We sell motion parts online to builders of small linear stages, and many ask for a motor that drives a screw straight through itself. We want our own non-captive lead screw stepper actuator, with the screw held against turning by the customer's carriage.

1. Volume is 30,000 a year. Aim for €24 ex works, packed.
2. It bolts to a size 17 face: four M3 threads on a 31 mm square, and a 22 mm pilot standing 2 mm high. Customers' screws enter up to 4 mm. The body stays within 42.3 mm square.
3. The body is at most 45 mm long behind the face. The mass with screw is at most 350 g.
4. Stroke is 150 mm, at 0.02 mm a full step, with at most 0.15 mm of backlash.
5. Thrust is 140 N at low speed and 175 N at stall. At 50 mm/s it still gives 80 N, for a quarter of the time.
6. A 330 N push or pull from outside does no damage.
7. The load, up to 14 kg, rides on the customer's level guides and bolts to an M4 male thread. It need not hold without current.
8. It runs on 24 to 40 V bipolar drives at 1 A RMS a phase, with 7.2 W in the windings.
9. It works indoors at 5 to 40 °C on a metal plate, in light dust.
10. Miswired motors come back to us. Fit leads of at least 250 mm with a keyed four-pole plug of 2.5 mm pitch.
11. Screws bend in the post. The customer must be able to wind the screw in and out without opening the motor, and it must fit a 215 mm carton.
12. The maker is a small-motor factory with casting, moulding, press, machining, heat-treatment, winding and coating shops. It has the usual suppliers of bearings, magnets, wire, electronics, forgings, extrusions and sintered parts.

---

## What 0.02 mm and 140 N ask of the motor

The step fixes the product of step angle and lead, so I choose them together. A greased plastic nut on a 6.35 mm screw has a friction of about 0.2, which gives 50% efficiency at a 4 mm lead.

- 140 N takes 140 × 0.004 / (2π × 0.5) = 0.18 N m.
- 175 N takes 0.22 N m.
- 50 mm/s is 750 rpm.

I estimate 0.22 N m at pull-out from one rotor stack at 1 A. Holding torque is estimated at 0.31 N m on a full step and 0.25 between steps. All three are to be tested.

| Choice | Option | Result at the brief's limits | Verdict |
|---|---|---|---|
| Step and lead | 0.9°, 8 mm | 140 N takes 0.29 N m | too weak |
| | 3.6°, 2 mm | 1,500 rpm, twice the rubbing speed in the nut | wears the nut |
| | 1.8°, 4 mm | 0.18 N m, 750 rpm | chosen |
| Rotor | two stacks | two more cores and a magnet add 16.8 mm: body 56.8 mm | too long |
| | one stack | body 40 mm | chosen |
| Thread | one start | about 34 mm² of flank, 9.7 MPa at 330 N | too few flanks |
| | two starts | about 68 mm², 4.8 MPa | chosen |
| Preload | spring that holds the whole 330 N pull | a 330 N push then puts 660 N on the rear bearing | overloads it |
| | light spring with a stop | 380 N | chosen |
| Bells | milled from bar | most of the bar becomes chips | works against the price |
| | die-cast, fits turned | little stock to cut | chosen |

## Keeping a 0.05 mm air gap open

The rotor has 50 teeth, so it makes 200 steps a turn. Eight stator poles stand 45° apart, or 6¼ tooth pitches, which sets the two phases a quarter pitch apart. A ring magnet lies between two rotor cores, and a 90° turn of one core (12½ teeth) gives the half-pitch offset.

The stator bore is 26.5 mm and the rotor 26.4 mm. A wider gap would be easier to make, but torque has nothing to spare. So each bell has its spigot (26.5 0/−0.014) and its bearing seat (19 +0.014/0) turned in one chucking, and the bonded cores are ground true to the sleeve's journals.

## Carrying thrust both ways

The nut sits in a hollow brass sleeve that runs in two 10 × 19 × 7 bearings.

- **Pushing the load:** thrust goes through the rear bearing, rear bell and four M3 tie screws to the front bell. At 330 N each screw takes 83 N, or 16 MPa.
- **Pulling it:** thrust goes through the front bearing, disc spring and threaded ring.

The spring preloads the bearings with about 50 N. A greater pull moves the rotor 0.02 mm, then the spring lies on a rim of the ring and the load passes solidly. The ring is set by turning it in until the rim lands, then back 10°: 0.75 × 10/360 = 0.02 mm.

At 330 N of push the rear bearing carries 380 N, 0.45 of its 840 N static rating.

## A screw that the customer can take out

At full reach the shoulder stands 155.5 mm before the face and the nut ends 29.5 mm behind it. That needs 185 mm of thread, and the screw has 187. With the stud it is 195 mm long. Fully in, the shoulder is still 3.5 mm clear of the pilot, and the screw stands 141.5 mm out of the back.

At full reach 169 mm is unsupported. With pinned ends it buckles at π² × 193,000 × 25 / 169² ≈ 1,670 N, five times the outside load. The M4 stud sees 330 / 8.8 = 38 MPa.

The nut is moulded inside the sleeve on a threaded mandrel. This saves a separate nut, its threading and its fixing, which serves the price. Twelve pegs of acetal fill cross holes in the sleeve and carry thrust and torque.

## Pieces at 30,000 a year

Dies and moulds pay at this volume.

| Piece | Material | Process | What that asks of the shape |
|---|---|---|---|
| Bells | aluminium A380 | die-cast, machined, painted | 1° draft outside, 2° inside |
| Stator and rotor sheets | M400-50A, 0.5 mm | progressive die | half-sheared pegs; last sheet pierced |
| Sleeve | brass C360 | turned, cross-drilled | both journals in one chucking |
| Preload ring | brass C360 | turned, drilled | rim and spring seat in one pass |
| Nut | acetal | moulded in the sleeve | gated through a sunk peg |
| Screw | stainless 303 | turned, polished | thread cut in short lengths beside the collet |
| Disc spring | steel C45 | stamped, coned, hardened | free height gauged |
| Insulators, lead guide | PA6-GF30 | injection moulded | draft; open slots for the leads |
| Terminal board | FR4 | etched, drilled | follows the room round the hub |

Bearings, unmagnetised NdFeB ring, wire, terminal pins, tie screws, leads and plug are bought. The tie screws are M3 × 35. A 30 mm screw would stop short of the front bell, and a 40 mm one would come out at the mounting face. At 35 mm they leave 4.9 mm of thread for the customer.

## Windings and leads

Each pole carries 48 turns of 0.28 mm wire. A mean turn is about 67 mm, so a coil has 0.0175 × 3.2 / 0.0616 = 0.9 ohm. Four in series make 3.6 ohm, and two phases at 1 A lose 7.2 W.

The winder wraps the wire ends on four pins in the rear insulator. A small board joins them to four AWG 26 leads, 320 mm long. The leads leave through a guide whose ears bear behind the rear bell's wall. They are bonded in it, so a tug goes into the casting and not the solder.

## Assembly and service

1. Stack the stator, push in the insulators and wind. Fit the lead guide and solder the board.
2. Mould the nut in the sleeve. Bond cores and magnet on, grind, wash, and press on the bearings.
3. Lay the spring in the front bell, then add stator, rotor and rear bell. Tighten the tie screws and bond the leads.
4. Set and lock the preload ring.
5. Magnetise the closed motor with one axial pulse, so the rotor goes in without magnetic pull.
6. Grease the nut and wind in the screw.

The customer can change the screw by hand. The motor itself should stay closed.

## Check against the brief

1. Price: not costed; a packed cost from quotes must be set against the €24 before release. Die-cast bells, the moulded-in nut, stamped sheets and standard bearings serve it.
2. Face: met. The pilot is 21.98 × 2 mm, the body 42.2 mm square, with 4.9 mm of free thread.
3. Length: met, 40 of 45 mm. Mass: estimated at 310 g, to be weighed.
4. Stroke and step: met, 150 mm and 0.02 mm. Backlash: 0.08 mm in the thread plus 0.02 mm at the spring makes 0.10 mm; to be tested, since the nut shrinks in moulding.
5. Thrust: to be tested. 175 N takes 0.22 N m against an estimated 0.25 between steps, which is a thin margin. About 90 N is expected at 50 mm/s, to be proved at 24 V, the weakest supply.
6. 330 N: to be tested both ways. A push puts 4.8 MPa on the nut's flanks and loads the rear bearing to 0.45 of its static rating, or 0.49 (412 N) at the highest preload, above the quarter usually advised. Its maker must confirm that load, or a stronger bearing must go in. A pull also passes through the disc spring, which I estimate at under 450 MPa on the ring's rim.
7. Load: met. The 14 kg rests on the guides and bolts to the M4 stud, so the screw takes its thrust, not its weight.
8. Supply: met with the copper at 20 °C, 3.6 ohm a phase and 7.2 W. Warm windings lose about 0.4% more per kelvin, so the heat test must hold 1 A.
9. Heat and dust: to be tested. The nut should stay under 80 °C at the stated duty.
10. Leads: met, 320 mm against 250, with a keyed plug.
11. Screw: met, 195 mm for a 215 mm carton, and it winds out.
12. Maker: met. Its shops cover the made pieces, and its electronics supplier the board.

Still open:

- Lasting pushes above 160 N put the rear bearing past a quarter of its static rating, the usual advice for long life. At 82 N of preload this begins at 128 N, below the rated 140 N, so the bearing's maker must confirm its life at 222 N too.
- Preload may vary from about 19 to 82 N with spring and rim at their limits.
- The air gap depends on every close fit being held.
- Without current a load can drive the screw back. There are no end stops, so it can also run out of the nut. The instructions must require limit switches and stops on the customer's stage.
- Only the bearing shields keep dust out; the nut is open. If dust wears it in the test, the sleeve needs wipers, which aren't in the model yet.

design.py (build123d, millimetres) builds the pieces and their assembly, and ends with product, the parts list, where each made piece names the folder of its shop programs. Its other words: bodies: what moves as one, the first standing still; joins: how the copies of a body hold; joints: a tree, each at 0 in the pose drawn; flexible: thin and springy; couples: gears, screws, belts and cables; cables: drawn only; order: each copy with the way it comes from, and how far; show: about six seconds of the product at work; stands: false if it is held, hung or bolted down; mounted: what a wall, door or bench holds; comes_out: pulls right out; part_of: the larger machine; in_place: wound, tied or threaded where it sits; yearly: how many are made in a year; spec: the ratings, loads, sizes and flows of such a product; lead: screwed in along its way; drives: what moves each axis; tools: tool points with their payload; tolerances: datums, sizes and fits that matter, by piece.

FILE: design.py
"""Size 17 hybrid stepper actuator with a non-captive lead screw: 4 mm lead, 0.02 mm a step, 150 mm stroke."""
from math import cos, radians, sin, sqrt, tan

from build123d import *


# Pieces are built along z. In the product z lies along +x, from the mounting face to the rear,
# and a piece's x, unless it is turned, points to the side where the leads leave.

# Frame: NEMA 17
FRAME = 42.2
AXIS_HEIGHT = FRAME / 2
HOLE_SQUARE = 31
MOUNT_THREAD, MOUNT_PITCH, MOUNT_SINK_D = 3, 0.5, 3.3
PILOT_D, PILOT_H = 21.98, 2  # 22 +0/-0.05; this diameter is not painted
RELIEF_D, RELIEF_DEPTH = 27, 0.5
FRONT_L, STACK_L, REAR_L = 9.3, 21, 9.7
STACK_END = FRONT_L + STACK_L
BODY_L = STACK_END + REAR_L
TIE_L, TIE_HOLE, TIE_HEAD = 35, 3.4, 6.72  # ISO 10642 M3
TIE_SINK, TIE_KEY, TIE_KEY_DEPTH = 0.1, 2, 1.3

# End bells
BELL_CHAMFER, BELL_CORNER_R = 4.5, 2
OUTER_DRAFT, INNER_DRAFT = 1, 2  # the dies' draft
EDGE_R, FACE_STOCK = 0.8, 0.35  # cast round the outer face; the mounting face is then skimmed
FRONT_FLOOR, REAR_FLOOR, FLOOR_R = 2, 1.8, 0.8
POCKET_FLAT, POCKET_DIAGONAL, POCKET_R = 19.9, 19.4, 2  # from the axis, at the rim
HUB_D = 27.1  # at the rim
FRONT_SPIGOT, REAR_SPIGOT, SPIGOT_UNDERCUT = 1.2, 0.9, 0.25
SLIP = 0.007  # the middle of both bands: spigots 26.5 0/-0.014 in the stator, seats 19 +0.014/0 for the bearings
LEAD_IN = 0.3
REAR_HOLE, REAR_RELIEF_D = 13, 16.6
NOTCH_W, NOTCH_L, NOTCH_DRAFT = 8.7, 4, 3  # for the lead guide, at its floor; the die's halves shut along its leaning sides
NOTCH_MOUTH = NOTCH_W + 2 * (REAR_L - REAR_FLOOR) * tan(radians(NOTCH_DRAFT))

# Stator: 8 poles of 6 teeth
SHEET = 0.5
STATOR_SHEETS = round(STACK_L / SHEET)
STATOR_CHAMFER, STATOR_CORNER_R = 7, 2
BORE = 26.5
POLES, POLE_TEETH, POLE_W = 8, 6, 4.2  # a pole is as wide as its six teeth together
POLE_ANGLE = 360 / POLES
YOKE, SHOE_ROOT, SHOE_TIP, MOUTH = 18.85, 14.8, 14.6, 1.4  # from the axis
SLOT_R = 0.5
TOOTH_GAP, STATOR_GAP_DEPTH = 1, 0.6
LOCK_D, LOCK_H, LOCK_AT = 1.5, 0.3, (12, 18.7)  # half-sheared interlocks
LOCK_ROOM = 0.3  # in a stack's last sheet: along its slot, and across the holes that only clear their pegs

# Rotor: two cores of 50 teeth
AIR_GAP = 0.05  # the close fits of spigots and bearing seats keep it open all round
ROTOR_D = BORE - 2 * AIR_GAP
ROTOR_TEETH, ROTOR_GAP_DEPTH = 50, 0.8
TOOTH_ANGLE = 360 / ROTOR_TEETH
CORE_L, COLLAR_X = 7.5, 28.8  # the cores stop on the sleeve's collar, 0.6 from the rear bell
CORE_SHEETS = round(CORE_L / SHEET)  # the die stacks to height, within half a sheet; the front bearing leaves 1.2 for that
CORE_TURN = -90  # twelve and a half teeth: the rear core stands 3.6 degrees off the front one
PIN_HOLES, PIN_HOLE_D, PIN_CIRCLE = 5, 1.6, 18.4  # ten teeth apart, so every way onto the fixture gives the same offset
MAGNET_D, MAGNET_BORE, MAGNET_L = 22, 12.3, 1.8
MAGNET_X = COLLAR_X - CORE_L - MAGNET_L
BOND = 0.06  # play for the adhesive; the bonded cores are ground true to the journals while the magnet is still unmagnetised

# Bearings: 63800-ZZ, with C3 clearance for the press fit on a warm brass sleeve. With the preload the rear one carries
# 190 N at rated thrust and 380 N at the 330 N limit: 0.23 and 0.45 of its static rating of 840 N.
BEARING_BORE, BEARING_D, BEARING_W, ABUTMENT_D = 10, 19, 7, 12
BALLS, BALL_D, RACE_T = 8, 3, 1.35
CAGE_D, SHIELD_T, SHIELD_GAP, BALL_PLAY = 1, 0.25, 0.1, 0.02
BALL_CIRCLE_R = (BEARING_BORE + BEARING_D) / 4
FRONT_BEARING_X, REAR_BEARING_X = 3.8, 30.7

# Preload: the spring only takes up the bearings' play. A pull above its 50 N lays it on the ring's stop rim after 0.02 mm, one step.
SPRING_D, SPRING_BORE, SPRING_T = 18.8, 10.6, 0.4
SPRING_FREE, SPRING_FITTED = 0.9, 0.78  # the free height is gauged to +-0.03; on the rim it still clears the inner race by 0.25
RING_THREAD, RING_PITCH, RING_BORE, RING_L = 18, 0.75, 11, 5
STOP_D, STOP_H = 16.6, 0.27  # the rim, behind the outer race
STOP_BAND = 0.015  # plus or minus, on the rim's height: it sets the preload
RING_X, RING_TURN = FRONT_BEARING_X - SPRING_FITTED + STOP_H - RING_L, 80
RING_CHAMFER = 0.5
SPANNER_D, SPANNER_DEPTH, SPANNER_SPAN = 1.5, 2, 14.2  # for a pin spanner
FRONT_SEAT_X = 2.4  # the seat ends and the ring's thread begins

# Sleeve and nut
SLEEVE_X, SLEEVE_L = 2, 37
JOURNAL_D, COLLAR_D, SLEEVE_BORE = BEARING_BORE + 0.01, 13.2, 7  # fine-turned to m5; the preload holds the races on their shoulders
SEAT_LEAD_IN, SEAT_LEAD_IN_L = 0.1, 0.6
SLEEVE_D = ABUTMENT_D + 2 * SEAT_LEAD_IN  # the cores' seat; its end is the front bearing's shoulder
NUT_X, NUT_L, NUT_D, NUT_RAMP, NUT_MOUTH = 13.5, 16, 8.6, 0.4, 0.9
# The nut's pegs fill two rings of cross holes. As it shrinks they clamp the sleeve between them; the mandrel's lead allows for what it still shortens.
# One ring alone bears 230 N at under 8 MPa.
KEYS, KEY_D, KEY_PITCH = 6, 3, 11
KEY_RINGS = [(NUT_L + side * KEY_PITCH) / 2 for side in (-1, 1)]
GATE_SINK = 0.7  # the gate's peg and its mate in the other ring end short, so the vestige stays under the cores' seat

# Lead screw: stub trapezoid, 30 degrees, two starts, right hand
SCREW_D, ROOT_D, THREAD_L = 6.35, 4.75, 187
PITCH, STARTS, FLANK, CREST = 2, 2, 15, 0.73
CREST_BREAK, BREAK_ANGLE = 0.15, 30
LEAD = PITCH * STARTS
SCREW_X = -77.5  # the stud's shoulder
STUD_D, STUD_PITCH, STUD_L = 4, 0.7, 8  # M4 for the load
STUD_RUN_OUT, STUD_CHAMFER = 1.1, 0.4  # the load seats on the shoulder over a washer or a countersink
END_CHAMFER = 0.9  # the far end leads into the nut
BACKLASH, TIP_CLEARANCE, NUT_BORE = 0.08, 0.1, 5
NUT_THREAD_D = SCREW_D + 2 * TIP_CLEARANCE
NUT_PHASE = (SCREW_X + PITCH / 2 - NUT_X) % PITCH
STROKE_IN, STROKE_OUT = 72, 78

# Insulators
LINER_T, LINER_PLAY, LINER_L, MOULD_DRAFT = 0.9, 0.05, 10.2, 0.5
NEEDLE_WAY = (4, 2.4)  # where the winding needle enters a slot
SHUT_OFF = 3  # the mould's halves meet across each needle way on a face that leans so much
FLANGE_BORE, FLANGE_BACK, FLANGE_H = 28, 15.55, 6.5
RIM_FLAT, RIM_DIAGONAL = 19.5, 19
FRONT_PLATE, REAR_PLATE, REAR_RIM_H = 1.4, 0.9, 2.4
WIRE_PIN_D, WIRE_PIN_AT, WIRE_PIN_H = 1, (18.45, 7), 5.4  # crossover wires are laid round them at 2 N at most
GUIDE_RECESS = 0.4  # in the rear rim
# Four pins stand in the rear flanges, out of the needle's way; the winder wraps each phase's start and finish on them
TERMINAL_D, TERMINAL_L, TERMINAL_Z, TERMINAL_AT = 0.5, 5.5, 1.4, (14.75, 2.8)
TERMINAL_POLES = [(1, -1), (0, 1), (0, -1), (-1, 1)]  # pole and side, in the order of the plug's contacts
WRAP_Z, WRAP_AT, WRAP_ROOM = 4, 3.2, 4  # that side of the flange is lower

# Coils: 48 turns of 0.28 mm magnet wire, needle-wound on the assembled stator to a fill of 62%; four in series give 3.6 ohm
WIRE_D, COIL_BUILD, COIL_FROM, COIL_TO = 0.31, 2.75, 15.65, 17.8
COIL_INNER_W, COIL_PLAY, COIL_R = 6.3, 0.02, 0.5  # the insulators are rounded where the wire turns
COIL_INNER_L = STACK_L + FRONT_PLATE + REAR_PLATE + 2 * COIL_PLAY
COIL_TOP = REAR_PLATE + COIL_PLAY + COIL_BUILD
CROSSOVER_Z = (4.3, 4.7)  # from upright and from slanted poles
CROSSOVER_AT = (19.15, 18.7)  # round the pins, over upright and slanted poles: 0.35 or more from the bell
BESIDE_GUIDE, WIRE_SIDE = 17.6, 5  # along the pole under the board, and across any pole: where a wire leaves its coil's end

# Terminal board, lead guide, leads and plug
BOARD_Z, BOARD_T, BOARD_FROM, BOARD_TO, BOARD_ANGLE = WIRE_PIN_H, 0.8, 14, 18.5, 39
PAD_HOLE, LEAD_PAD_AT = 0.7, 17.05
LEAD_D, LEAD_SLOT, LEAD_PITCH = 1, 1.1, 1.8  # AWG 26 in cross-linked PVC, 105 C
LEAD_Z = BOARD_Z + BOARD_T + LEAD_D / 2
LEAD_PLACES = [(k - 1.5) * LEAD_PITCH for k in range(4)]
GUIDE_PLAY = 0.25
GUIDE_W, GUIDE_H, GUIDE_FROM, GUIDE_TO = NOTCH_MOUTH - GUIDE_PLAY, REAR_L - REAR_FLOOR - GUIDE_PLAY, 19.4, FRAME / 2
EAR_W, EAR_FROM, EAR_TO, EAR_LOW, EAR_HIGH = 12, BOARD_TO + GUIDE_PLAY, 19.65, 2.6, 6.8
PLUG_W, PLUG_BODY_W, PLUG_L, PLUG_H, PLUG_PITCH = 12.3, 10.7, 7.5, 4.1, 2.5  # JST XHP-4
PLUG_FLANGE, PLUG_RIB, PLUG_POCKET, PLUG_SOCKET = 1, (6, 1, 0.8), (4, 1.8, 2.4), (6, 0.9, 0.9)
RUN_ANGLE, RUN_OUT, RUN_R, RUN_BACK = 58, 160, 12, 130  # the 320 mm leads lie in a hairpin behind the motor
RUN_OFF, RUN_DOWN, RUN_FAN, RUN_BEND = 10, 50, 22, 15


def polar(radius, angle):
    return radius * cos(radians(angle)), radius * sin(radians(angle))


def turned(point, angle):
    (a, b), (c, s) = point, polar(1, angle)
    return a * c - b * s, a * s + b * c


def slope(angle):
    return tan(radians(angle))


def across_pole(pole, u, v):
    """A place u along that pole and v across it."""
    return Rot(0, 0, pole * POLE_ANGLE) * Pos(u, v)


CORNER_HOLES = [turned((HOLE_SQUARE / 2, HOLE_SQUARE / 2), a) for a in range(0, 360, 90)]
STATOR_LOCKS = [turned(p, a) for a in range(0, 360, 90) for p in (LOCK_AT, LOCK_AT[::-1])]
STATOR_GAPS = [p * POLE_ANGLE + (k - (POLE_TEETH - 2) / 2) * TOOTH_ANGLE for p in range(POLES) for k in range(POLE_TEETH - 1)]
ROTOR_PINS = [polar(PIN_CIRCLE / 2, k * 360 / PIN_HOLES) for k in range(PIN_HOLES)]
ROTOR_LOCKS = [turned(p, 180 / PIN_HOLES) for p in ROTOR_PINS]
SLOT_ANGLES = [(k + 0.5) * POLE_ANGLE for k in range(POLES)]
TERMINAL_PLACES = [across_pole(pole, TERMINAL_AT[0], side * TERMINAL_AT[1]) for pole, side in TERMINAL_POLES]
WIRE_PINS = [turned((WIRE_PIN_AT[0], side * WIRE_PIN_AT[1]), a) for a in range(0, 360, 90) for side in (1, -1)]


def octagon_points(flat, diagonal):
    """An octagon by the distances of its upright and its slanted sides from the axis."""
    side = diagonal * sqrt(2) - flat
    return [turned(p, a) for a in range(0, 360, 90) for p in ((flat, side), (side, flat))]


def frame_points(corner):
    return octagon_points(FRAME / 2, (FRAME - corner) / sqrt(2))


def outline(points, radius=0, grow=0):
    with BuildSketch() as sketch:
        Polygon(*points, align=None)
        if grow:
            offset(amount=grow, kind=Kind.INTERSECTION)
        if radius:
            fillet(sketch.vertices(), radius)
    return sketch.sketch


def slot_points():
    """A winding slot that lies along x, from one shoe's tip round the yoke to the other's."""
    side = [(SHOE_TIP, -MOUTH / 2), turned((SHOE_ROOT, POLE_W / 2), -POLE_ANGLE / 2), turned((YOKE, POLE_W / 2), -POLE_ANGLE / 2)]
    return [*side, (YOKE / cos(radians(POLE_ANGLE / 2)), 0), *[(a, -b) for a, b in reversed(side)]]


def slot_corners():
    """The slot as punched, with its mouth into the bore: x, y and each corner's radius."""
    mouth = BORE / 2 - TOOTH_GAP
    return [(mouth, -MOUTH / 2, 0), *[(*p, SLOT_R) for p in slot_points()], (mouth, MOUTH / 2, 0)]


def section(points):
    """A half section (radius, z), to be revolved about z."""
    with BuildSketch(Plane.XZ) as sketch:
        Polygon(*points, align=None)
    return sketch.sketch


def bell_shell(length, floor, face_stock=0, rim_stock=0):
    """What the two die castings share: outer face on z = 0, a drafted skirt, and the room for the coils round the hub."""
    rim = length + rim_stock
    with BuildPart() as room:
        with BuildSketch(Plane.XY.offset(rim)):
            add(outline(octagon_points(POCKET_FLAT, POCKET_DIAGONAL), POCKET_R, rim_stock * slope(INNER_DRAFT)))
        extrude(amount=floor - rim, taper=INNER_DRAFT)
        with Locations((0, 0, floor)):
            Cone(HUB_D / 2 + (length - floor) * slope(INNER_DRAFT), HUB_D / 2 - rim_stock * slope(INNER_DRAFT), rim - floor,
                 align=(Align.CENTER, Align.CENTER, Align.MIN), mode=Mode.SUBTRACT)
        fillet(room.edges().group_by(Axis.Z)[0], FLOOR_R)
    with BuildPart() as shell:
        with BuildSketch(Plane.XY.offset(rim)):
            add(outline(frame_points(BELL_CHAMFER), BELL_CORNER_R, rim_stock * slope(OUTER_DRAFT)))
        extrude(amount=-rim - face_stock, taper=OUTER_DRAFT)
        fillet(shell.edges().group_by(Axis.Z)[0], EDGE_R)
        add(room.part, mode=Mode.SUBTRACT)
    return shell.part


def add_spigot(length, spigot):
    """Centres a bell in the stator's bore; the hub is faced back round it, so that the rim alone bears."""
    r, root, top = (BORE - SLIP) / 2, length - SPIGOT_UNDERCUT, length + spigot
    revolve(section([(0, root), (HUB_D / 2 + 1, root), (HUB_D / 2 + 1, length), (0, length)]), Axis.Z, mode=Mode.SUBTRACT)
    revolve(section([(0, root), (r, root), (r, top - LEAD_IN), (r - LEAD_IN, top), (0, top)]), Axis.Z)


def seat_points(bottom, top):
    r = (BEARING_D + SLIP) / 2
    return [(r, bottom), (r, top - LEAD_IN), (r + LEAD_IN, top), (0, top)]


def make_front_bell():
    with BuildPart() as bell:
        add(bell_shell(FRONT_L, FRONT_FLOOR, FACE_STOCK))
        split(bisect_by=Plane.XY)
        add_spigot(FRONT_L, FRONT_SPIGOT)
        Cylinder(RELIEF_D / 2, 2 * RELIEF_DEPTH, mode=Mode.SUBTRACT)
        r = PILOT_D / 2
        revolve(section([(0, -PILOT_H), (r - LEAD_IN, -PILOT_H), (r, LEAD_IN - PILOT_H), (r, RELIEF_DEPTH), (0, RELIEF_DEPTH)]), Axis.Z)
        r = RING_THREAD / 2
        revolve(section([(0, -PILOT_H), (r + LEAD_IN, -PILOT_H), (r, LEAD_IN - PILOT_H), (r, FRONT_SEAT_X),
                         *seat_points(FRONT_SEAT_X, FRONT_L + FRONT_SPIGOT)]), Axis.Z, mode=Mode.SUBTRACT)
        with Locations(Plane.XY.reverse()), Locations(*CORNER_HOLES):  # tapped through: the tie screws from behind, the machine's screws from the front
            CounterSinkHole(MOUNT_THREAD / 2, MOUNT_SINK_D / 2, counter_sink_angle=90)
    return bell.part


def notch(rim_stock=0):
    with BuildPart() as cut:
        with BuildSketch(Plane.XY.offset(REAR_FLOOR)), Locations((POCKET_FLAT, 0)):
            Rectangle(NOTCH_L, NOTCH_W)
        extrude(amount=REAR_L - REAR_FLOOR + rim_stock, taper=-NOTCH_DRAFT)
    return cut.part


def make_rear_bell():
    shoulder = BODY_L - REAR_BEARING_X - BEARING_W
    with BuildPart() as bell:
        add(bell_shell(REAR_L, REAR_FLOOR))
        add_spigot(REAR_L, REAR_SPIGOT)
        revolve(section([(0, 0), (REAR_HOLE / 2, 0), (REAR_HOLE / 2, REAR_FLOOR), (REAR_RELIEF_D / 2, REAR_FLOOR), (REAR_RELIEF_D / 2, shoulder),
                         *seat_points(shoulder, REAR_L + REAR_SPIGOT)]), Axis.Z, mode=Mode.SUBTRACT)
        add(notch(), mode=Mode.SUBTRACT)
        with Locations(Plane.XY.reverse()), Locations(*CORNER_HOLES):
            CounterSinkHole(TIE_HOLE / 2, TIE_HEAD / 2 + TIE_SINK, counter_sink_angle=90)
    return bell.part


def gap_cutter():
    """The round-bottomed gap between two teeth, along x, with the middle of its round end at the origin."""
    with BuildSketch() as gap:
        SlotCenterPoint((TOOTH_GAP / 2, 0), (0, 0), TOOTH_GAP)
    return gap.sketch


def stator_sketch():
    with BuildSketch() as slot:
        Polygon(*[c[:2] for c in slot_corners()], align=None)
        fillet(slot.vertices().filter_by_position(Axis.X, BORE / 2, FRAME), SLOT_R)
    with BuildSketch() as sheet:
        add(outline(frame_points(STATOR_CHAMFER), STATOR_CORNER_R))
        Circle(BORE / 2, mode=Mode.SUBTRACT)
        with PolarLocations(0, POLES, POLE_ANGLE / 2):
            add(slot.sketch, mode=Mode.SUBTRACT)
        with Locations(*[Location(polar(BORE / 2 + STATOR_GAP_DEPTH - TOOTH_GAP / 2, a), a + 180) for a in STATOR_GAPS]):
            add(gap_cutter(), mode=Mode.SUBTRACT)
        with Locations(*CORNER_HOLES):
            Circle(TIE_HOLE / 2, mode=Mode.SUBTRACT)
    return sheet.sketch


def rotor_sketch():
    with BuildSketch() as sheet:
        Circle(ROTOR_D / 2)
        Circle((SLEEVE_D + BOND) / 2, mode=Mode.SUBTRACT)
        with PolarLocations(ROTOR_D / 2 - ROTOR_GAP_DEPTH + TOOTH_GAP / 2, ROTOR_TEETH):
            add(gap_cutter(), mode=Mode.SUBTRACT)
        with Locations(*ROTOR_PINS):  # for the fixture that sets the cores' offset
            Circle(PIN_HOLE_D / 2, mode=Mode.SUBTRACT)
    return sheet.sketch


def lamination(sketch, locks):
    """Each sheet's half-sheared pegs grip in the pits of the next."""
    with BuildPart() as sheet:
        extrude(sketch, SHEET, dir=(0, 0, 1))
        with BuildSketch(), Locations(*locks):
            Circle(LOCK_D / 2)
        extrude(amount=LOCK_H, mode=Mode.SUBTRACT)
        with BuildSketch(Plane.XY.offset(SHEET)), Locations(*locks):
            Circle(LOCK_D / 2)
        extrude(amount=LOCK_H)
    return sheet.part


def end_holes(locks):
    """In a stack's last sheet: the round hole that grips its peg, the ends of the slot that grips the peg across from it, and the clearance holes."""
    hole, far = locks[0], locks[len(locks) // 2]
    reach = (Vector(far) - Vector(hole)).normalized() * LOCK_ROOM / 2
    slot = [(far[0] + side * reach.X, far[1] + side * reach.Y) for side in (-1, 1)]
    return hole, slot, [p for p in locks if p not in (hole, far)]


def end_lamination(sketch, locks):
    """Pierced and flat. The slot points at the round hole, so the sheet goes on although the pegs' distance scatters."""
    hole, slot, clear = end_holes(locks)
    with BuildPart() as sheet:
        extrude(sketch, SHEET, dir=(0, 0, 1))
        with BuildSketch():
            with Locations(hole):
                Circle(LOCK_D / 2)
            SlotArc(Edge.make_line(*slot), LOCK_D)
            with Locations(*clear):
                Circle((LOCK_D + LOCK_ROOM) / 2)
        extrude(amount=SHEET, mode=Mode.SUBTRACT)
    return sheet.part


def make_stator_lamination():
    return lamination(stator_sketch(), STATOR_LOCKS)


def make_stator_end_lamination():
    return end_lamination(stator_sketch(), STATOR_LOCKS)


def make_rotor_lamination():
    return lamination(rotor_sketch(), ROTOR_LOCKS)


def make_rotor_end_lamination():
    return end_lamination(rotor_sketch(), ROTOR_LOCKS)


def liner_plugs():
    """The outsides of the eight slot liners."""
    with BuildPart() as plugs:
        with BuildSketch(), PolarLocations(0, POLES, POLE_ANGLE / 2):
            add(outline(slot_points(), SLOT_R, -LINER_PLAY))
        extrude(amount=-LINER_L, taper=MOULD_DRAFT)
        chamfer(plugs.edges().group_by(Axis.Z)[0], LEAD_IN)
    return plugs.part


def mouth_wedges():
    """The mould's wedges in the needle ways. Their leaning faces are the parting, and leave a fine step along the liners' lips."""
    foot = Plane((SHOE_TIP + LINER_PLAY, 0, 0), z_dir=(1, 0, slope(SHUT_OFF)))
    with BuildPart() as wedge:
        with BuildSketch(), Locations((SHOE_TIP, 0)):
            Rectangle(*[size - 2 * FLANGE_H * slope(MOULD_DRAFT) for size in NEEDLE_WAY])
        extrude(amount=-LINER_L, taper=-MOULD_DRAFT)
        split(bisect_by=foot, keep=Keep.BOTTOM)
    with BuildPart() as wedges:
        with PolarLocations(0, POLES, POLE_ANGLE / 2):
            add(wedge.part)
    return wedges.part


def insulator_body(plate, rim_height):
    """Lies on the stack's end (z = 0): liners reach into the slots, a flange and the rim keep each coil on its pole."""
    lean, window = slope(MOULD_DRAFT), -LINER_PLAY - LINER_T
    with BuildPart() as body:
        extrude(outline(octagon_points(RIM_FLAT, RIM_DIAGONAL)), rim_height, taper=MOULD_DRAFT)
        with BuildSketch(Plane.XY.offset(plate)):
            add(outline(octagon_points(YOKE, YOKE), grow=window + plate * lean))
        extrude(amount=FLANGE_H, taper=-MOULD_DRAFT, mode=Mode.SUBTRACT)
        with BuildSketch(Plane.XY.offset(plate)):
            add(outline(octagon_points(FLANGE_BACK, FLANGE_BACK)))
        extrude(amount=FLANGE_H - plate, taper=MOULD_DRAFT)
        Cone(FLANGE_BORE / 2, FLANGE_BORE / 2 + FLANGE_H * lean, FLANGE_H, align=(Align.CENTER, Align.CENTER, Align.MIN), mode=Mode.SUBTRACT)
        add(liner_plugs())
        with BuildSketch(Plane.XY.offset(FLANGE_H)), PolarLocations(0, POLES, POLE_ANGLE / 2):
            add(outline(slot_points(), grow=window + FLANGE_H * lean))
        extrude(amount=-FLANGE_H - LINER_L, taper=MOULD_DRAFT, mode=Mode.SUBTRACT)
        with BuildSketch(Plane.XY.offset(FLANGE_H)), PolarLocations(SHOE_TIP, POLES, POLE_ANGLE / 2):
            Rectangle(*NEEDLE_WAY)
        extrude(amount=-FLANGE_H - LINER_L, taper=MOULD_DRAFT, mode=Mode.SUBTRACT)
        add(mouth_wedges(), mode=Mode.SUBTRACT)
        pole_tops = body.faces().filter_by(Plane.XY).filter_by_position(Axis.Z, plate - COIL_PLAY, plate + COIL_PLAY)
        fillet([edge for top in pole_tops for edge in top.edges().sort_by(SortBy.LENGTH)[:2]], COIL_R)
    return body.part


def make_front_insulator():
    return insulator_body(FRONT_PLATE, FLANGE_H)


def make_rear_insulator():
    """With pins for the crossover wires and the seats of the terminal pins. The board lies on two of the pins and on one pole's flange."""
    with BuildPart() as insulator:
        add(insulator_body(REAR_PLATE, REAR_RIM_H))
        with BuildSketch(Plane.XY.offset(WRAP_Z)), Locations(*[across_pole(pole, SHOE_TIP, side * WRAP_AT) for pole, side in TERMINAL_POLES]):
            Rectangle(WRAP_ROOM, WRAP_ROOM)
        extrude(amount=FLANGE_H, taper=-MOULD_DRAFT, mode=Mode.SUBTRACT)
        with BuildSketch(Plane.XY.offset(BOARD_Z)), Locations((SHOE_ROOT, 0)):
            Rectangle(POLE_W, 2 * SHOE_ROOT * slope(POLE_ANGLE / 2))
        extrude(amount=FLANGE_H, mode=Mode.SUBTRACT)
        with BuildSketch(), Locations((RIM_FLAT, 0)):
            Rectangle(2 * GUIDE_RECESS, NOTCH_MOUTH)
        extrude(amount=REAR_RIM_H, taper=-MOULD_DRAFT, mode=Mode.SUBTRACT)
        with BuildSketch(Plane.XY.offset(REAR_RIM_H)), Locations(*WIRE_PINS):
            Circle(WIRE_PIN_D / 2)
        extrude(amount=WIRE_PIN_H - REAR_RIM_H, taper=MOULD_DRAFT)
        with BuildSketch(Plane.XY.offset(TERMINAL_Z)), Locations(*TERMINAL_PLACES):
            Circle(TERMINAL_D / 2)
        extrude(amount=TERMINAL_L, mode=Mode.SUBTRACT)
    return insulator.part


def make_terminal_pin():
    with BuildPart() as pin:
        Cylinder(TERMINAL_D / 2, TERMINAL_L, align=(Align.CENTER, Align.CENTER, Align.MIN))
        chamfer(pin.edges().sort_by(Axis.Z)[-1], TERMINAL_D / 4)
    return pin.part


def make_coil():
    """Wound about z, over one pole and both insulators."""
    with BuildPart() as coil:
        with BuildSketch():
            RectangleRounded(COIL_INNER_L + 2 * COIL_BUILD, COIL_INNER_W + 2 * COIL_BUILD, COIL_BUILD + COIL_R)
        extrude(amount=COIL_TO - COIL_FROM)
        fillet(coil.faces().filter_by(Plane.XY).edges(), WIRE_D)
        with BuildSketch():
            RectangleRounded(COIL_INNER_L, COIL_INNER_W, COIL_R)
        extrude(amount=COIL_TO - COIL_FROM, mode=Mode.SUBTRACT)
    return coil.part


BOARD_SIDE = [(BOARD_TO, BOARD_TO * slope(POLE_ANGLE / 2)), polar(BOARD_TO / cos(radians(POLE_ANGLE - BOARD_ANGLE)), BOARD_ANGLE), polar(BOARD_FROM, BOARD_ANGLE)]
BOARD_POINTS = [*[(u, -v) for u, v in reversed(BOARD_SIDE)], *BOARD_SIDE]


def make_terminal_board():
    """Follows the bell's pocket outside and its hub inside."""
    with BuildPart() as board:
        with BuildSketch():
            Polygon(*BOARD_POINTS, align=None)
            Circle(BOARD_FROM, mode=Mode.SUBTRACT)
        extrude(amount=BOARD_T)
        with Locations(*TERMINAL_PLACES):
            Hole(PAD_HOLE / 2)
    return board.part


def make_lead_guide():
    """z points outward from the motor's axis, y from the stack's end to the rear. The leads drop into open slots, which the bell closes.
    The ears bear behind the bell's wall, and the leads are bonded in once the bell is on: a pull goes into the bell, not the board."""
    with BuildSketch() as wedge:
        Trapezoid(GUIDE_W, GUIDE_H, 90 - NOTCH_DRAFT, align=(Align.CENTER, Align.MIN))
        fillet(wedge.vertices(), LEAD_IN)
    with BuildPart() as guide:
        with BuildSketch(Plane.XY.offset(GUIDE_FROM)):
            add(wedge.sketch)
        extrude(amount=GUIDE_TO - GUIDE_FROM)
        with BuildSketch(Plane.XY.offset(EAR_FROM)):
            add(wedge.sketch)
            with Locations((0, EAR_LOW)):
                Rectangle(EAR_W, GUIDE_H, align=(Align.CENTER, Align.MIN), mode=Mode.INTERSECT)
                RectangleRounded(EAR_W, EAR_HIGH - EAR_LOW, LEAD_IN, align=(Align.CENTER, Align.MIN))
        extrude(amount=EAR_TO - EAR_FROM)
        with BuildSketch(Plane.XY.offset(EAR_FROM)), Locations(*[(v, GUIDE_H) for v in LEAD_PLACES]):
            SlotCenterPoint((0, 0), (0, GUIDE_H - LEAD_Z), LEAD_SLOT)
        extrude(amount=GUIDE_TO - EAR_FROM, mode=Mode.SUBTRACT)
    return guide.part


def flank_points(radii, width_at_crest, widens):
    """A groove's half width at each radius; it widens outward (1, in the screw) or inward (-1, in the nut)."""
    return [(r, width_at_crest / 2 + widens * (r - SCREW_D / 2) * slope(FLANK)) for r in radii]


def thread_turn(side, lead=LEAD):
    """One turn of a groove, from the points (radius, half width) along its side."""
    with BuildPart() as turn:
        with BuildLine() as helix:
            Helix(lead, lead, (side[0][0] + side[-1][0]) / 2)
        sweep(section([*[(r, -w) for r, w in side], *reversed(side)]), helix.line, is_frenet=True)
    return turn.part


def thread_places(phase, length):
    """Both starts, turn by turn, from before a piece to past its end."""
    return [(0, 0, phase + k * PITCH) for k in range(-STARTS - 1, int(length / PITCH) + 2)]


def make_lead_screw():
    """The stud's shoulder is on z = 0."""
    r, stud = SCREW_D / 2, STUD_D / 2
    with BuildPart() as screw:
        revolve(section([(0, -STUD_L), (stud - STUD_CHAMFER, -STUD_L), (stud, STUD_CHAMFER - STUD_L), (stud, 0), (r - STUD_CHAMFER, 0),
                         (r, STUD_CHAMFER), (r, THREAD_L - END_CHAMFER), (r - END_CHAMFER, THREAD_L), (0, THREAD_L)]), Axis.Z)
        root, edge = flank_points((ROOT_D / 2, r - CREST_BREAK), PITCH - CREST, 1)
        rise = CREST_BREAK + TIP_CLEARANCE / 2
        groove = thread_turn([root, edge, (edge[0] + rise, edge[1] + rise / slope(BREAK_ANGLE))])
        with Locations(*thread_places(0, THREAD_L)):
            add(groove, mode=Mode.SUBTRACT)
    return screw.part


NUT_SEAT = [(NUT_D / 2 - NUT_RAMP, 0), (NUT_D / 2, NUT_RAMP), (NUT_D / 2, NUT_L - NUT_RAMP), (NUT_D / 2 - NUT_RAMP, NUT_L)]


def cross_pins():
    """The sleeve's cross holes and the nut's pegs, placed from the nut's front end."""
    with BuildPart() as pins:
        with Locations(*[(0, 0, z) for z in KEY_RINGS]), PolarLocations((COLLAR_D + SLEEVE_BORE) / 4, KEYS):
            Cylinder(KEY_D / 2, (COLLAR_D - SLEEVE_BORE) / 2, rotation=(0, 90, 0))
    return pins.part


def nut_mouth(stretch=0):
    """The lead-in for the screw at the nut's front end; it also blunts the thread's start. In the mould it moves out with the thread."""
    with BuildPart() as mouth, Locations((0, 0, -stretch * NUT_L / 2)):
        Cone(NUT_THREAD_D / 2 + TIP_CLEARANCE, NUT_BORE / 2 - TIP_CLEARANCE, NUT_MOUTH, align=(Align.CENTER, Align.CENTER, Align.MIN))
    return mouth.part


def nut_moulding(grow=0, stretch=0):
    """The nut, with the pegs that fill the sleeve's cross holes. The thread's allowances for shrinkage, in the mould:
    grow on its radius, and stretch as a share of its lead, from the nut's middle."""
    with BuildPart() as nut:
        revolve(section([(0, 0), *NUT_SEAT, (0, NUT_L)]), Axis.Z)
        add(cross_pins())
        Cylinder(SLEEVE_D / 2, NUT_L, align=(Align.CENTER, Align.CENTER, Align.MIN), mode=Mode.INTERSECT)
        split(bisect_by=Plane.YZ.offset(SLEEVE_D / 2 - GATE_SINK), keep=Keep.BOTTOM)
        Hole(NUT_BORE / 2 + grow)
        with Locations(Plane.XY, Plane.XY.offset(NUT_L).reverse()):
            add(nut_mouth(stretch), mode=Mode.SUBTRACT)
        groove = thread_turn(flank_points((NUT_BORE / 2 - 2 * TIP_CLEARANCE, NUT_THREAD_D / 2 + grow), CREST + BACKLASH + 2 * grow * slope(FLANK), -1),
                             LEAD * (1 + stretch))
        with Locations(*[(x, y, z + (z - NUT_L / 2) * stretch) for x, y, z in thread_places(NUT_PHASE, NUT_L)]):
            add(groove, mode=Mode.SUBTRACT)
    return nut.part


def make_nut():
    return nut_moulding()


def make_rotor_sleeve():
    """Its front end is on z = 0. The step stops the front bearing, the collar the rear core and the rear bearing."""
    step, core, collar = FRONT_BEARING_X + BEARING_W - SLEEVE_X, COLLAR_X - SLEEVE_X, REAR_BEARING_X - SLEEVE_X
    journal, bore, nut = JOURNAL_D / 2, SLEEVE_BORE / 2, NUT_X - SLEEVE_X
    with BuildPart() as sleeve:
        revolve(section([(bore, 0), (journal - LEAD_IN, 0), (journal, LEAD_IN), (journal, step), (ABUTMENT_D / 2, step), (SLEEVE_D / 2, step + SEAT_LEAD_IN_L),
                         (SLEEVE_D / 2, core), (COLLAR_D / 2, core), (COLLAR_D / 2, collar), (journal, collar),
                         (journal, SLEEVE_L - LEAD_IN), (journal - LEAD_IN, SLEEVE_L), (bore, SLEEVE_L),
                         (bore, nut + NUT_L), *[(r, nut + z) for r, z in reversed(NUT_SEAT)], (bore, nut)]), Axis.Z)
        chamfer(sleeve.edges().filter_by(GeomType.CIRCLE).filter_by(lambda e: e.radius < bore + 0.01).sort_by(Axis.Z)[::3], LEAD_IN)
        with Locations((0, 0, nut)):
            add(cross_pins(), mode=Mode.SUBTRACT)
    return sleeve.part


def make_preload_ring():
    """Its outer face is on z = 0. The spring bears beside the bore, and on the stop rim when the load pulls."""
    r, bore, seat = RING_THREAD / 2, RING_BORE / 2, RING_L - STOP_H
    with BuildPart() as ring:
        revolve(section([(bore, LEAD_IN), (bore + LEAD_IN, 0), (r - RING_CHAMFER, 0), (r, RING_CHAMFER), (r, RING_L - RING_CHAMFER),
                         (r - RING_CHAMFER, RING_L), (STOP_D / 2, RING_L), (STOP_D / 2 - STOP_H, seat), (bore, seat)]), Axis.Z)
        with Locations(Plane.XY.reverse()), GridLocations(SPANNER_SPAN, 0, 2, 1):
            Hole(SPANNER_D / 2, SPANNER_DEPTH)
    return ring.part


def make_disc_spring():
    """Its inner edge (z = 0) bears on the ring, its outer edge on the bearing's outer race."""
    inner, outer = SPRING_BORE / 2, SPRING_D / 2
    with BuildPart() as spring:
        revolve(section([(inner, 0), (outer, SPRING_FREE - SPRING_T), (outer, SPRING_FREE), (inner, SPRING_T)]), Axis.Z)
    return spring.part


def make_ring_magnet():
    with BuildPart() as magnet:
        with BuildSketch():
            Circle(MAGNET_D / 2)
            Circle(MAGNET_BORE / 2, mode=Mode.SUBTRACT)
        extrude(amount=MAGNET_L)
        chamfer(magnet.edges().filter_by(GeomType.CIRCLE), LEAD_IN / 2)
    return magnet.part


def make_bearing_inner():
    """Inner race, balls and cage."""
    bore = BEARING_BORE / 2
    with BuildPart() as race:
        revolve(section([(bore, LEAD_IN), (bore + LEAD_IN, 0), (bore + RACE_T, 0), (bore + RACE_T, BEARING_W), (bore + LEAD_IN, BEARING_W),
                         (bore, BEARING_W - LEAD_IN)]), Axis.Z)
        with Locations((0, 0, BEARING_W / 2)):
            with PolarLocations(BALL_CIRCLE_R, BALLS):
                Sphere(BALL_D / 2, rotation=(0, 0, 180))
            Torus(BALL_CIRCLE_R, CAGE_D / 2)
    return race.part


def make_bearing_outer():
    """Outer race with both shields."""
    outer, inner, lip = BEARING_D / 2, BEARING_D / 2 - RACE_T, BEARING_BORE / 2 + RACE_T + SHIELD_GAP
    half = [(outer, LEAD_IN), (outer - LEAD_IN, 0), (inner, 0), (inner, LEAD_IN), (lip, LEAD_IN), (lip, LEAD_IN + SHIELD_T), (inner, LEAD_IN + SHIELD_T)]
    with BuildPart() as race:
        revolve(section([*half, *[(r, BEARING_W - z) for r, z in reversed(half)]]), Axis.Z)
        with Locations((0, 0, BEARING_W / 2)):
            Torus(BALL_CIRCLE_R, BALL_D / 2 + BALL_PLAY, mode=Mode.SUBTRACT)
    return race.part


def make_tie_screw():
    """ISO 10642 M3; the top of its head is on z = 0."""
    r, head, tip = MOUNT_THREAD / 2, TIE_HEAD / 2, LEAD_IN
    with BuildPart() as screw:
        revolve(section([(0, -TIE_L), (r - tip, -TIE_L), (r, tip - TIE_L), (r, r - head), (head, 0), (0, 0)]), Axis.Z)
        with BuildSketch():
            RegularPolygon(TIE_KEY / 2, 6, major_radius=False)
        extrude(amount=-TIE_KEY_DEPTH, mode=Mode.SUBTRACT)
    return screw.part


def make_plug():
    """The leads enter at x = 0; two ribs on top key it."""
    with BuildPart() as plug:
        Box(PLUG_L, PLUG_BODY_W, PLUG_H, align=(Align.MIN, Align.CENTER, Align.MIN))
        Box(PLUG_FLANGE, PLUG_W, PLUG_H, align=(Align.MIN, Align.CENTER, Align.MIN))
        with Locations((0, 0, PLUG_H)), GridLocations(0, 3 * PLUG_PITCH, 1, 2):
            Box(*PLUG_RIB, align=(Align.MIN, Align.CENTER, Align.MIN))
        with Locations((0, 0, PLUG_H / 2)), GridLocations(0, PLUG_PITCH, 1, 4):
            Box(*PLUG_POCKET, mode=Mode.SUBTRACT)
        with Locations((PLUG_L, 0, PLUG_H / 2)), GridLocations(0, PLUG_PITCH, 1, 4):
            Box(*PLUG_SOCKET, mode=Mode.SUBTRACT)
    return plug.part


def rearward(x, turn=0):
    """On the motor's axis at x, with the piece's z to the rear."""
    return Location(Plane((x, 0, AXIS_HEIGHT), x_dir=(0, 1, 0), z_dir=(1, 0, 0))) * Rot(0, 0, turn)


def forward(x):
    return Location(Plane((x, 0, AXIS_HEIGHT), x_dir=(0, 1, 0), z_dir=(-1, 0, 0)))


def on_pole(x, angle, radius=0):
    """At x, with the piece's z outward along a pole and its x along the motor."""
    return rearward(x, angle) * Location(Plane((radius, 0, 0), x_dir=(0, 0, 1), z_dir=(1, 0, 0)))

# The leads' run on the bench: x along it, from under the lead guide
RUN = Location((STACK_END + LEAD_Z, GUIDE_TO, 0), (0, 0, RUN_ANGLE))
PLUG_PLACE = RUN * Location((RUN_OUT - RUN_BACK, 2 * RUN_R, 0), (0, 0, 180))
CORES = ((MAGNET_X - CORE_L, 0), (COLLAR_X - CORE_L, CORE_TURN))

if __name__ == "__main__":
    stator_sheet, rotor_sheet, rotor_end = make_stator_lamination(), make_rotor_lamination(), make_rotor_end_lamination()
    coil, inner, outer, tie, pin = make_coil(), make_bearing_inner(), make_bearing_outer(), make_tie_screw(), make_terminal_pin()
    coil_x = FRONT_L + (STACK_L + REAR_PLATE - FRONT_PLATE) / 2
    assembly = Compound(children=[
        rearward(0) * make_front_bell(),  # Front bell-1
        forward(BODY_L) * make_rear_bell(),  # Rear bell-1
        *[rearward(FRONT_L + k * SHEET) * stator_sheet for k in range(STATOR_SHEETS - 1)],  # Stator lamination
        rearward(STACK_END - SHEET) * make_stator_end_lamination(),  # Stator end lamination-1
        forward(FRONT_L) * make_front_insulator(),  # Front insulator-1
        rearward(STACK_END) * make_rear_insulator(),  # Rear insulator-1
        *[rearward(STACK_END + TERMINAL_Z) * place * pin for place in TERMINAL_PLACES],  # Terminal pin
        *[on_pole(coil_x, k * POLE_ANGLE, COIL_FROM) * coil for k in range(POLES)],  # Coil
        rearward(STACK_END + BOARD_Z) * make_terminal_board(),  # Terminal board-1
        on_pole(STACK_END, 0) * Rot(0, 0, -90) * make_lead_guide(),  # Lead guide-1
        *[rearward(BODY_L - TIE_SINK) * Pos(*p) * tie for p in CORNER_HOLES],  # Tie screw
        rearward(RING_X, RING_TURN) * make_preload_ring(),  # Preload ring-1
        rearward(FRONT_BEARING_X - (SPRING_FITTED + SPRING_FREE) / 2) * make_disc_spring(),  # Disc spring-1
        *[rearward(x) * outer for x in (FRONT_BEARING_X, REAR_BEARING_X)],  # Bearing outer
        *[rearward(x) * inner for x in (FRONT_BEARING_X, REAR_BEARING_X)],  # Bearing inner
        rearward(SLEEVE_X) * make_rotor_sleeve(),  # Rotor sleeve-1
        rearward(NUT_X) * make_nut(),  # Nut-1
        *[rearward(x + k * SHEET, turn) * rotor_sheet for x, turn in CORES for k in range(CORE_SHEETS - 1)],  # Rotor lamination
        *[rearward(x + CORE_L - SHEET, turn) * rotor_end for x, turn in CORES],  # Rotor end lamination
        rearward(MAGNET_X) * make_ring_magnet(),  # Ring magnet-1
        rearward(SCREW_X) * make_lead_screw(),  # Lead screw-1
        PLUG_PLACE * make_plug(),  # Plug-1
    ])


def copies(name, first, last):
    return [f"{name}-{k}" for k in range(first, last + 1)]


def stacked(sheets):
    return [{"put": [sheet], "from": REAR, "travel": 5} for sheet in sheets]


def routed(corners, radii):
    """A wire's way from corner to corner, each bend with its radius."""
    ways = [(b - a).normalized() for a, b in zip(corners, corners[1:])]
    through = [(corners[0], ways[0])]
    for corner, before, after, radius in zip(corners[1:], ways, ways[1:], radii):
        reach = radius * slope(before.get_angle(after) / 2)
        through += [(corner - before * reach, before), (corner + after * reach, after)]
    return [["housing", list(point), list(way)] for point, way in [*through, (corners[-1], ways[-1])]]


def over_pole(pole, u, v, z):
    """A point behind the stack: u along that pole, v across it."""
    return (rearward(STACK_END, pole * POLE_ANGLE) * Pos(u, v, z)).position


def magnet_wire(*corners):
    return {"d": WIRE_D, "finish": "copper", "through": routed(corners, [3.3 * WIRE_D] * len(corners))}


def on_coil(pole, u, v):
    return over_pole(pole, u, v, COIL_TOP + WIRE_D / 2)


def off_coil(pole, side):
    """From a coil's last turn to the next pin on that side. Beside the lead guide the wire keeps inside the pin."""
    out, onward, z = CROSSOVER_AT[pole % 2] if pole else BESIDE_GUIDE, CROSSOVER_AT[1 - pole % 2], CROSSOVER_Z[pole % 2]
    return [on_coil(pole, COIL_TO - 2 * WIRE_D, side), over_pole(pole, out, side * WIRE_SIDE, z), over_pole(pole, out, side * (onward * sqrt(2) - out), z)]


def to_terminal(contact, z):
    """Inward over the flange, onto the pin for that contact of the plug."""
    pole, side = TERMINAL_POLES[contact - 1]
    return [over_pole(pole, u, side * TERMINAL_AT[1], z) for u in (COIL_FROM + 2 * WIRE_D, TERMINAL_AT[0])]


def lead(place, colour):
    def on_bench(along, across, z=LEAD_D / 2):
        return (RUN * Pos(along, across, z)).position

    side, pin = place * 1.1 * LEAD_D / LEAD_PITCH, 2 * RUN_R - place * PLUG_PITCH / LEAD_PITCH
    back, plug, turn = 2 * RUN_R - side, RUN_OUT - RUN_BACK, RUN_R - side - 1
    corners = [over_pole(0, LEAD_PAD_AT - LEAD_D / 2, place, LEAD_Z), over_pole(0, GUIDE_TO + RUN_OFF, place, LEAD_Z), on_bench(RUN_DOWN, side),
               on_bench(RUN_OUT - side, side), on_bench(RUN_OUT - side, back), on_bench(plug + RUN_FAN, back),
               on_bench(plug + RUN_FAN / 4, pin, PLUG_H / 2), on_bench(plug - PLUG_POCKET[0] / 2, pin, PLUG_H / 2)]
    return {"d": LEAD_D, "finish": f"{colour} plastic", "through": routed(corners, [RUN_BEND, RUN_BEND, turn, turn, RUN_BEND, RUN_BEND])}


def bell_fits(length):
    """A bell's bearing seat and its spigot; cut in one chucking with the rim, they run true to each other."""
    rim, hole = [0, (POCKET_FLAT + FRAME / 2) / 2, length], [*CORNER_HOLES[0], length / 2]
    seat, spigot = [(BEARING_D + SLIP) / 2, 0, length - BEARING_W / 2], [(BORE - SLIP) / 2, 0, length + LEAD_IN]
    return {"datums": [rim, seat, hole], "features": [{"at": fit, "size": [-SLIP, SLIP]} for fit in (seat, spigot)]}


def tooth_fit(d, band):
    """The ground tips of a sheet's teeth, at the air gap."""
    return {"features": [{"at": [*polar(d / 2, TOOTH_ANGLE / 2), SHEET / 2], "size": band}]}


FRONT, REAR = [-1, 0, 0], [1, 0, 0]
STATOR = [*copies("Stator lamination", 1, STATOR_SHEETS - 1), "Stator end lamination-1"]
FRONT_CORE = [*copies("Rotor lamination", 1, CORE_SHEETS - 1), "Rotor end lamination-1"]
REAR_CORE = [*copies("Rotor lamination", CORE_SHEETS, 2 * CORE_SHEETS - 2), "Rotor end lamination-2"]
COILS, TIE_SCREWS, TERMINALS = copies("Coil", 1, POLES), copies("Tie screw", 1, 4), copies("Terminal pin", 1, 4)
BEARING = "ball bearing 63800-ZZ C3 10 x 19 x 7"
PAINT = "#47454a paint"

product = {
    "name": "Size 17 non-captive lead screw stepper actuator",
    "yearly": 30000,
    "pieces": {
        "Front bell": {"folder": "front_bell", "material": "aluminium A380", "finish": PAINT, "threads": [
            {"male": False, "d": RING_THREAD, "pitch": RING_PITCH, "from": [0, 0, -PILOT_H], "to": [0, 0, FRONT_SEAT_X]},
            *[{"male": False, "d": MOUNT_THREAD, "pitch": MOUNT_PITCH, "from": [*p, 0], "to": [*p, FRONT_L]} for p in CORNER_HOLES]]},
        "Rear bell": {"folder": "rear_bell", "material": "aluminium A380", "finish": PAINT},
        # Stacks are ground as one, the rotor's on its sleeve, and only the stator's outside is painted; each sheet lists its share
        "Stator lamination": {"folder": "stator_lamination", "material": "electrical steel M400-50A", "finish": PAINT, "inside": "steel"},
        "Stator end lamination": {"folder": "stator_end_lamination", "material": "electrical steel M400-50A", "finish": PAINT, "inside": "steel"},
        "Rotor lamination": {"folder": "rotor_lamination", "material": "electrical steel M400-50A", "finish": "steel"},
        "Rotor end lamination": {"folder": "rotor_end_lamination", "material": "electrical steel M400-50A", "finish": "steel"},
        "Front insulator": {"folder": "front_insulator", "material": "PA6-GF30", "finish": "#e3e0a8 plastic"},
        "Rear insulator": {"folder": "rear_insulator", "material": "PA6-GF30", "finish": "#e3e0a8 plastic"},
        "Terminal board": {"folder": "terminal_board", "material": "FR4", "finish": "green plastic"},
        "Lead guide": {"folder": "lead_guide", "material": "PA6-GF30", "finish": "#9a9a9a plastic"},
        "Preload ring": {"folder": "preload_ring", "material": "brass C360", "finish": "brass", "threads": [
            {"male": True, "d": RING_THREAD, "pitch": RING_PITCH, "from": [0, 0, 0], "to": [0, 0, RING_L]}]},
        "Disc spring": {"folder": "disc_spring", "material": "steel C45", "finish": "steel", "flexible": True},
        "Rotor sleeve": {"folder": "rotor_sleeve", "material": "brass C360", "finish": "brass"},
        "Nut": {"folder": "nut", "material": "acetal (POM)", "finish": "#5c5c60 plastic"},
        "Lead screw": {"folder": "lead_screw", "material": "stainless steel 303", "finish": "stainless steel", "threads": [
            {"male": True, "d": STUD_D, "pitch": STUD_PITCH, "from": [0, 0, -STUD_L], "to": [0, 0, -STUD_RUN_OUT]}]},
        "Coil": {"bought": "enamelled copper wire 0.28 mm class F, 48 turns wound in place, 0.9 ohm 1 A", "material": "copper", "finish": "copper", "grams": 1.8},
        "Terminal pin": {"bought": f"coil former pin {TERMINAL_D} x {TERMINAL_L}, tinned", "material": "phosphor bronze", "finish": "tin", "grams": 0.01},
        "Ring magnet": {"bought": f"ring magnet NdFeB N35SH {MAGNET_D} x {MAGNET_BORE} x {MAGNET_L}, axially oriented, ground to order, supplied unmagnetised",
                        "finish": "nickel", "grams": 3.5},
        "Bearing outer": {"bought": BEARING, "material": "bearing steel 100Cr6", "finish": "steel", "grams": 4.2},
        "Bearing inner": {"bought": BEARING, "material": "bearing steel 100Cr6", "finish": "steel", "grams": 3.2},
        "Tie screw": {"bought": f"ISO10642 M3x{TIE_L}", "finish": "zinc steel"},
        "Plug": {"bought": "connector plug JST XHP-4 with crimp contacts, 3 A 250 V", "material": "PA6", "finish": "white plastic", "grams": 0.5},
    },
    # The fits that centre the rotor in the stator, and the step that sets the bearings' preload
    "tolerances": {
        "Front bell": bell_fits(FRONT_L),
        "Rear bell": bell_fits(REAR_L),
        "Stator lamination": tooth_fit(BORE, "H6"),
        "Stator end lamination": tooth_fit(BORE, "H6"),
        "Rotor lamination": tooth_fit(ROTOR_D, "h6"),
        "Rotor end lamination": tooth_fit(ROTOR_D, "h6"),
        "Preload ring": {"datums": [[(STOP_D + RING_THREAD - 2 * RING_CHAMFER) / 4, 0, RING_L]],
                         "features": [{"at": [(RING_BORE + STOP_D) / 4, 0, RING_L - STOP_H], "place": STOP_BAND}]},
    },
    "bodies": {
        "housing": ["Front bell-1"],
        "rotor": ["Rotor sleeve-1", "Nut-1", *FRONT_CORE, *REAR_CORE, "Ring magnet-1", "Bearing inner-1", "Bearing inner-2"],
        "screw": ["Lead screw-1"],
    },
    "joins": [
        *[[a, b, "crimp"] for stack in (STATOR, FRONT_CORE, REAR_CORE) for a, b in zip(stack, stack[1:])],  # pegs clinched in the die
        *[[part, "Rotor sleeve-1", "glue"] for part in (*FRONT_CORE, "Ring magnet-1", *REAR_CORE)],  # retaining adhesive, 0.1 MPa at full torque
        ["Preload ring-1", "Front bell-1", "glue"],  # thread locker, once the preload is set
        *[[screw, "Front bell-1", "glue"] for screw in TIE_SCREWS],  # thread locker that a key undoes
        ["Nut-1", "Rotor sleeve-1", "overmould"],
        ["Rotor sleeve-1", "Bearing inner-1", "press"],
        ["Rotor sleeve-1", "Bearing inner-2", "press"],
        *[[wound, end, "tie"] for wound in COILS for end in ("Front insulator-1", "Rear insulator-1")],  # wound tight over both
        *[["Rear insulator-1", pin, "overmould"] for pin in TERMINALS],
        *[[pin, "Terminal board-1", "solder"] for pin in TERMINALS],
    ],
    "joints": [
        {"name": "rotor", "type": "hinge", "on": "housing", "moves": "rotor", "at": [MAGNET_X, 0, AXIS_HEIGHT], "axis": REAR},
        # There are no stops, and the screw can run out of the nut. It slides only because the machine's carriage keeps it from turning
        {"name": "stroke", "type": "slide", "on": "housing", "moves": "screw", "at": [MAGNET_X, 0, AXIS_HEIGHT], "axis": FRONT,
         "range": [-STROKE_IN, STROKE_OUT], "comes_out": True},
    ],
    # The rotor turns the nut and so drives the screw; the drive is listed at the screw, with the rotor following
    "couples": [{"follows": "rotor", "drive": "stroke", "ratio": 360 / LEAD, "between": ["Nut-1", "Lead screw-1"], "starts": STARTS}],
    # 1 A RMS a phase holds 0.31 N m on a full step and 0.25 between steps, and pulls out at 0.22. The greased nut (friction 0.2, 50%) needs
    # 0.18 N m for 140 N running and 0.22 for 175 N at stall. At 750 rpm, 50 mm/s, about 90 N are left: 0.29 MPa m/s on the flanks,
    # under two thirds of what the grade bears. Duty at that point is 25% at most, on a metal mount and with the current halved at rest: the nut stays under 80 C.
    "drives": [{"joint": "stroke", "by": ["Stator lamination-7", "Rotor lamination-1"], "rated": 140, "peak": 175, "speed": 50}],
    # The payload rides on the machine's level guides: the screw takes its thrust, not its weight
    "tools": [{"on": "Lead screw-1", "at": [SCREW_X - STUD_L, 0, AXIS_HEIGHT], "payload_kg": 14}],
    # Supply: the machine's bipolar chopper drive, 24 to 40 V DC, 1 A RMS (1.4 A peak) a phase; its stop button and limit switches cut it.
    # Phase A, 3.6 ohm: plug 1, black lead, board, pin 1, coils 2, 4, 6, 8 in alternating sense, pin 2, board, green lead, plug 2.
    # Phase B, 3.6 ohm: plug 3, red lead, board, pin 3, coils 1, 3, 5, 7 in alternating sense, pin 4, board, blue lead, plug 4.
    # The AWG 26 leads bear 2.2 A and the plug 3 A. There is no brake, encoder or sensor: without current a load can drive the screw back.
    "cables": [
        *[lead(place, colour) for place, colour in zip(reversed(LEAD_PLACES), ("black", "green", "red", "blue"))],
        *[magnet_wire(*off_coil(pole, 1), *off_coil(pole + 2, -1)[::-1]) for pole in range(POLES - 2)],
        magnet_wire(on_coil(1, COIL_TO - WIRE_D, -TERMINAL_AT[1]), *to_terminal(1, CROSSOVER_Z[1])),
        magnet_wire(on_coil(-1, COIL_TO - 2 * WIRE_D, COIL_INNER_W / 2), *[over_pole(0, COIL_TO - WIRE_D, v, CROSSOVER_Z[1]) for v in (-WIRE_SIDE, 0)],
                    *to_terminal(2, CROSSOVER_Z[1])),
        magnet_wire(on_coil(0, COIL_TO - WIRE_D, -TERMINAL_AT[1]), *to_terminal(3, CROSSOVER_Z[0])),
        magnet_wire(*off_coil(POLES - 2, 1), over_pole(-1, CROSSOVER_AT[1], 0, CROSSOVER_Z[0]), *to_terminal(4, CROSSOVER_Z[0])),
    ],
    "order": [
        {"group": "rear insulator", "steps": [
            {"put": ["Rear insulator-1"]},
            {"put": TERMINALS, "from": REAR, "travel": 10}]},  # moulded in
        {"group": "stator", "steps": [
            *stacked(STATOR),
            {"put": ["Front insulator-1"], "from": FRONT, "travel": 20},
            {"put": ["@rear insulator"], "from": REAR, "travel": 20},
            {"put": COILS[0::2], "in_place": "wound"},
            {"put": COILS[1::2], "in_place": "wound"},
            {"put": ["Lead guide-1"], "from": [0, 1, 0], "travel": 10},
            {"put": ["Terminal board-1"], "from": REAR, "travel": 10}]},  # it comes with its leads soldered on, and is soldered to the wrapped pins
        {"group": "front core", "steps": stacked(FRONT_CORE)},
        {"group": "rear core", "steps": stacked(REAR_CORE)},
        {"group": "rotor", "steps": [
            {"put": ["Rotor sleeve-1"]},
            {"put": ["Nut-1"], "from": REAR, "travel": 30},  # moulded in place through a cross hole
            {"put": ["@rear core"], "from": FRONT, "travel": 35},
            {"put": ["Ring magnet-1"], "from": FRONT, "travel": 30},
            {"put": ["@front core"], "from": FRONT, "travel": 30},  # pins from both ends clock the cores; then cure, grind and wash
            {"put": ["Bearing inner-1", "Bearing outer-1"], "from": FRONT, "travel": 15},
            {"put": ["Bearing inner-2", "Bearing outer-2"], "from": REAR, "travel": 15}]},
        {"put": ["Front bell-1"]},
        {"put": ["Disc spring-1"], "from": REAR, "travel": 15},
        {"put": ["@stator"], "from": REAR, "travel": 15},
        {"put": ["@rotor"], "from": REAR, "travel": 45},  # still unmagnetised, on a guide pin through the sleeve
        {"put": ["Rear bell-1"], "from": REAR, "travel": 15},
        {"put": TIE_SCREWS, "from": REAR, "travel": 40},
        {"put": ["Preload ring-1"], "from": FRONT, "travel": 10},  # in until its rim lands, then 10 degrees back
        # The closed motor is magnetised by one axial pulse. Then nut and screw get a film of PTFE grease, and the screw is wound in.
        {"put": ["Lead screw-1"], "from": FRONT, "travel": 120, "lead": LEAD, "at": [0, 0, AXIS_HEIGHT]},
        {"put": ["Plug-1"], "from": [0, 0, 1], "travel": 10},  # the leads' crimped contacts are pushed into it
    ],
    "show": [
        {"move": {"stroke": STROKE_OUT - 10}, "seconds": 1.6, "steady": True},
        {"move": {"stroke": 10 - STROKE_IN}, "seconds": 3, "steady": True},
        {"move": {"stroke": 0}, "seconds": 1.5, "steady": True},
    ],
    "spec": {
        "grams": 310,
        "size": [STUD_L + THREAD_L, None, FRAME],
        "volts": 40, "watts": 7.2,
        "mates": [["Front bell-1", "NEMA 17"], ["Lead screw-1", "M4"]],
        "loads": [{"on": "Lead screw-1", "newtons": 330, "way": way, "at": [SCREW_X, 0, AXIS_HEIGHT]} for way in (FRONT, REAR)],
    },
    "stands": False,
    "mounted": ["Front bell-1"],
    "part_of": "linear stage",
}
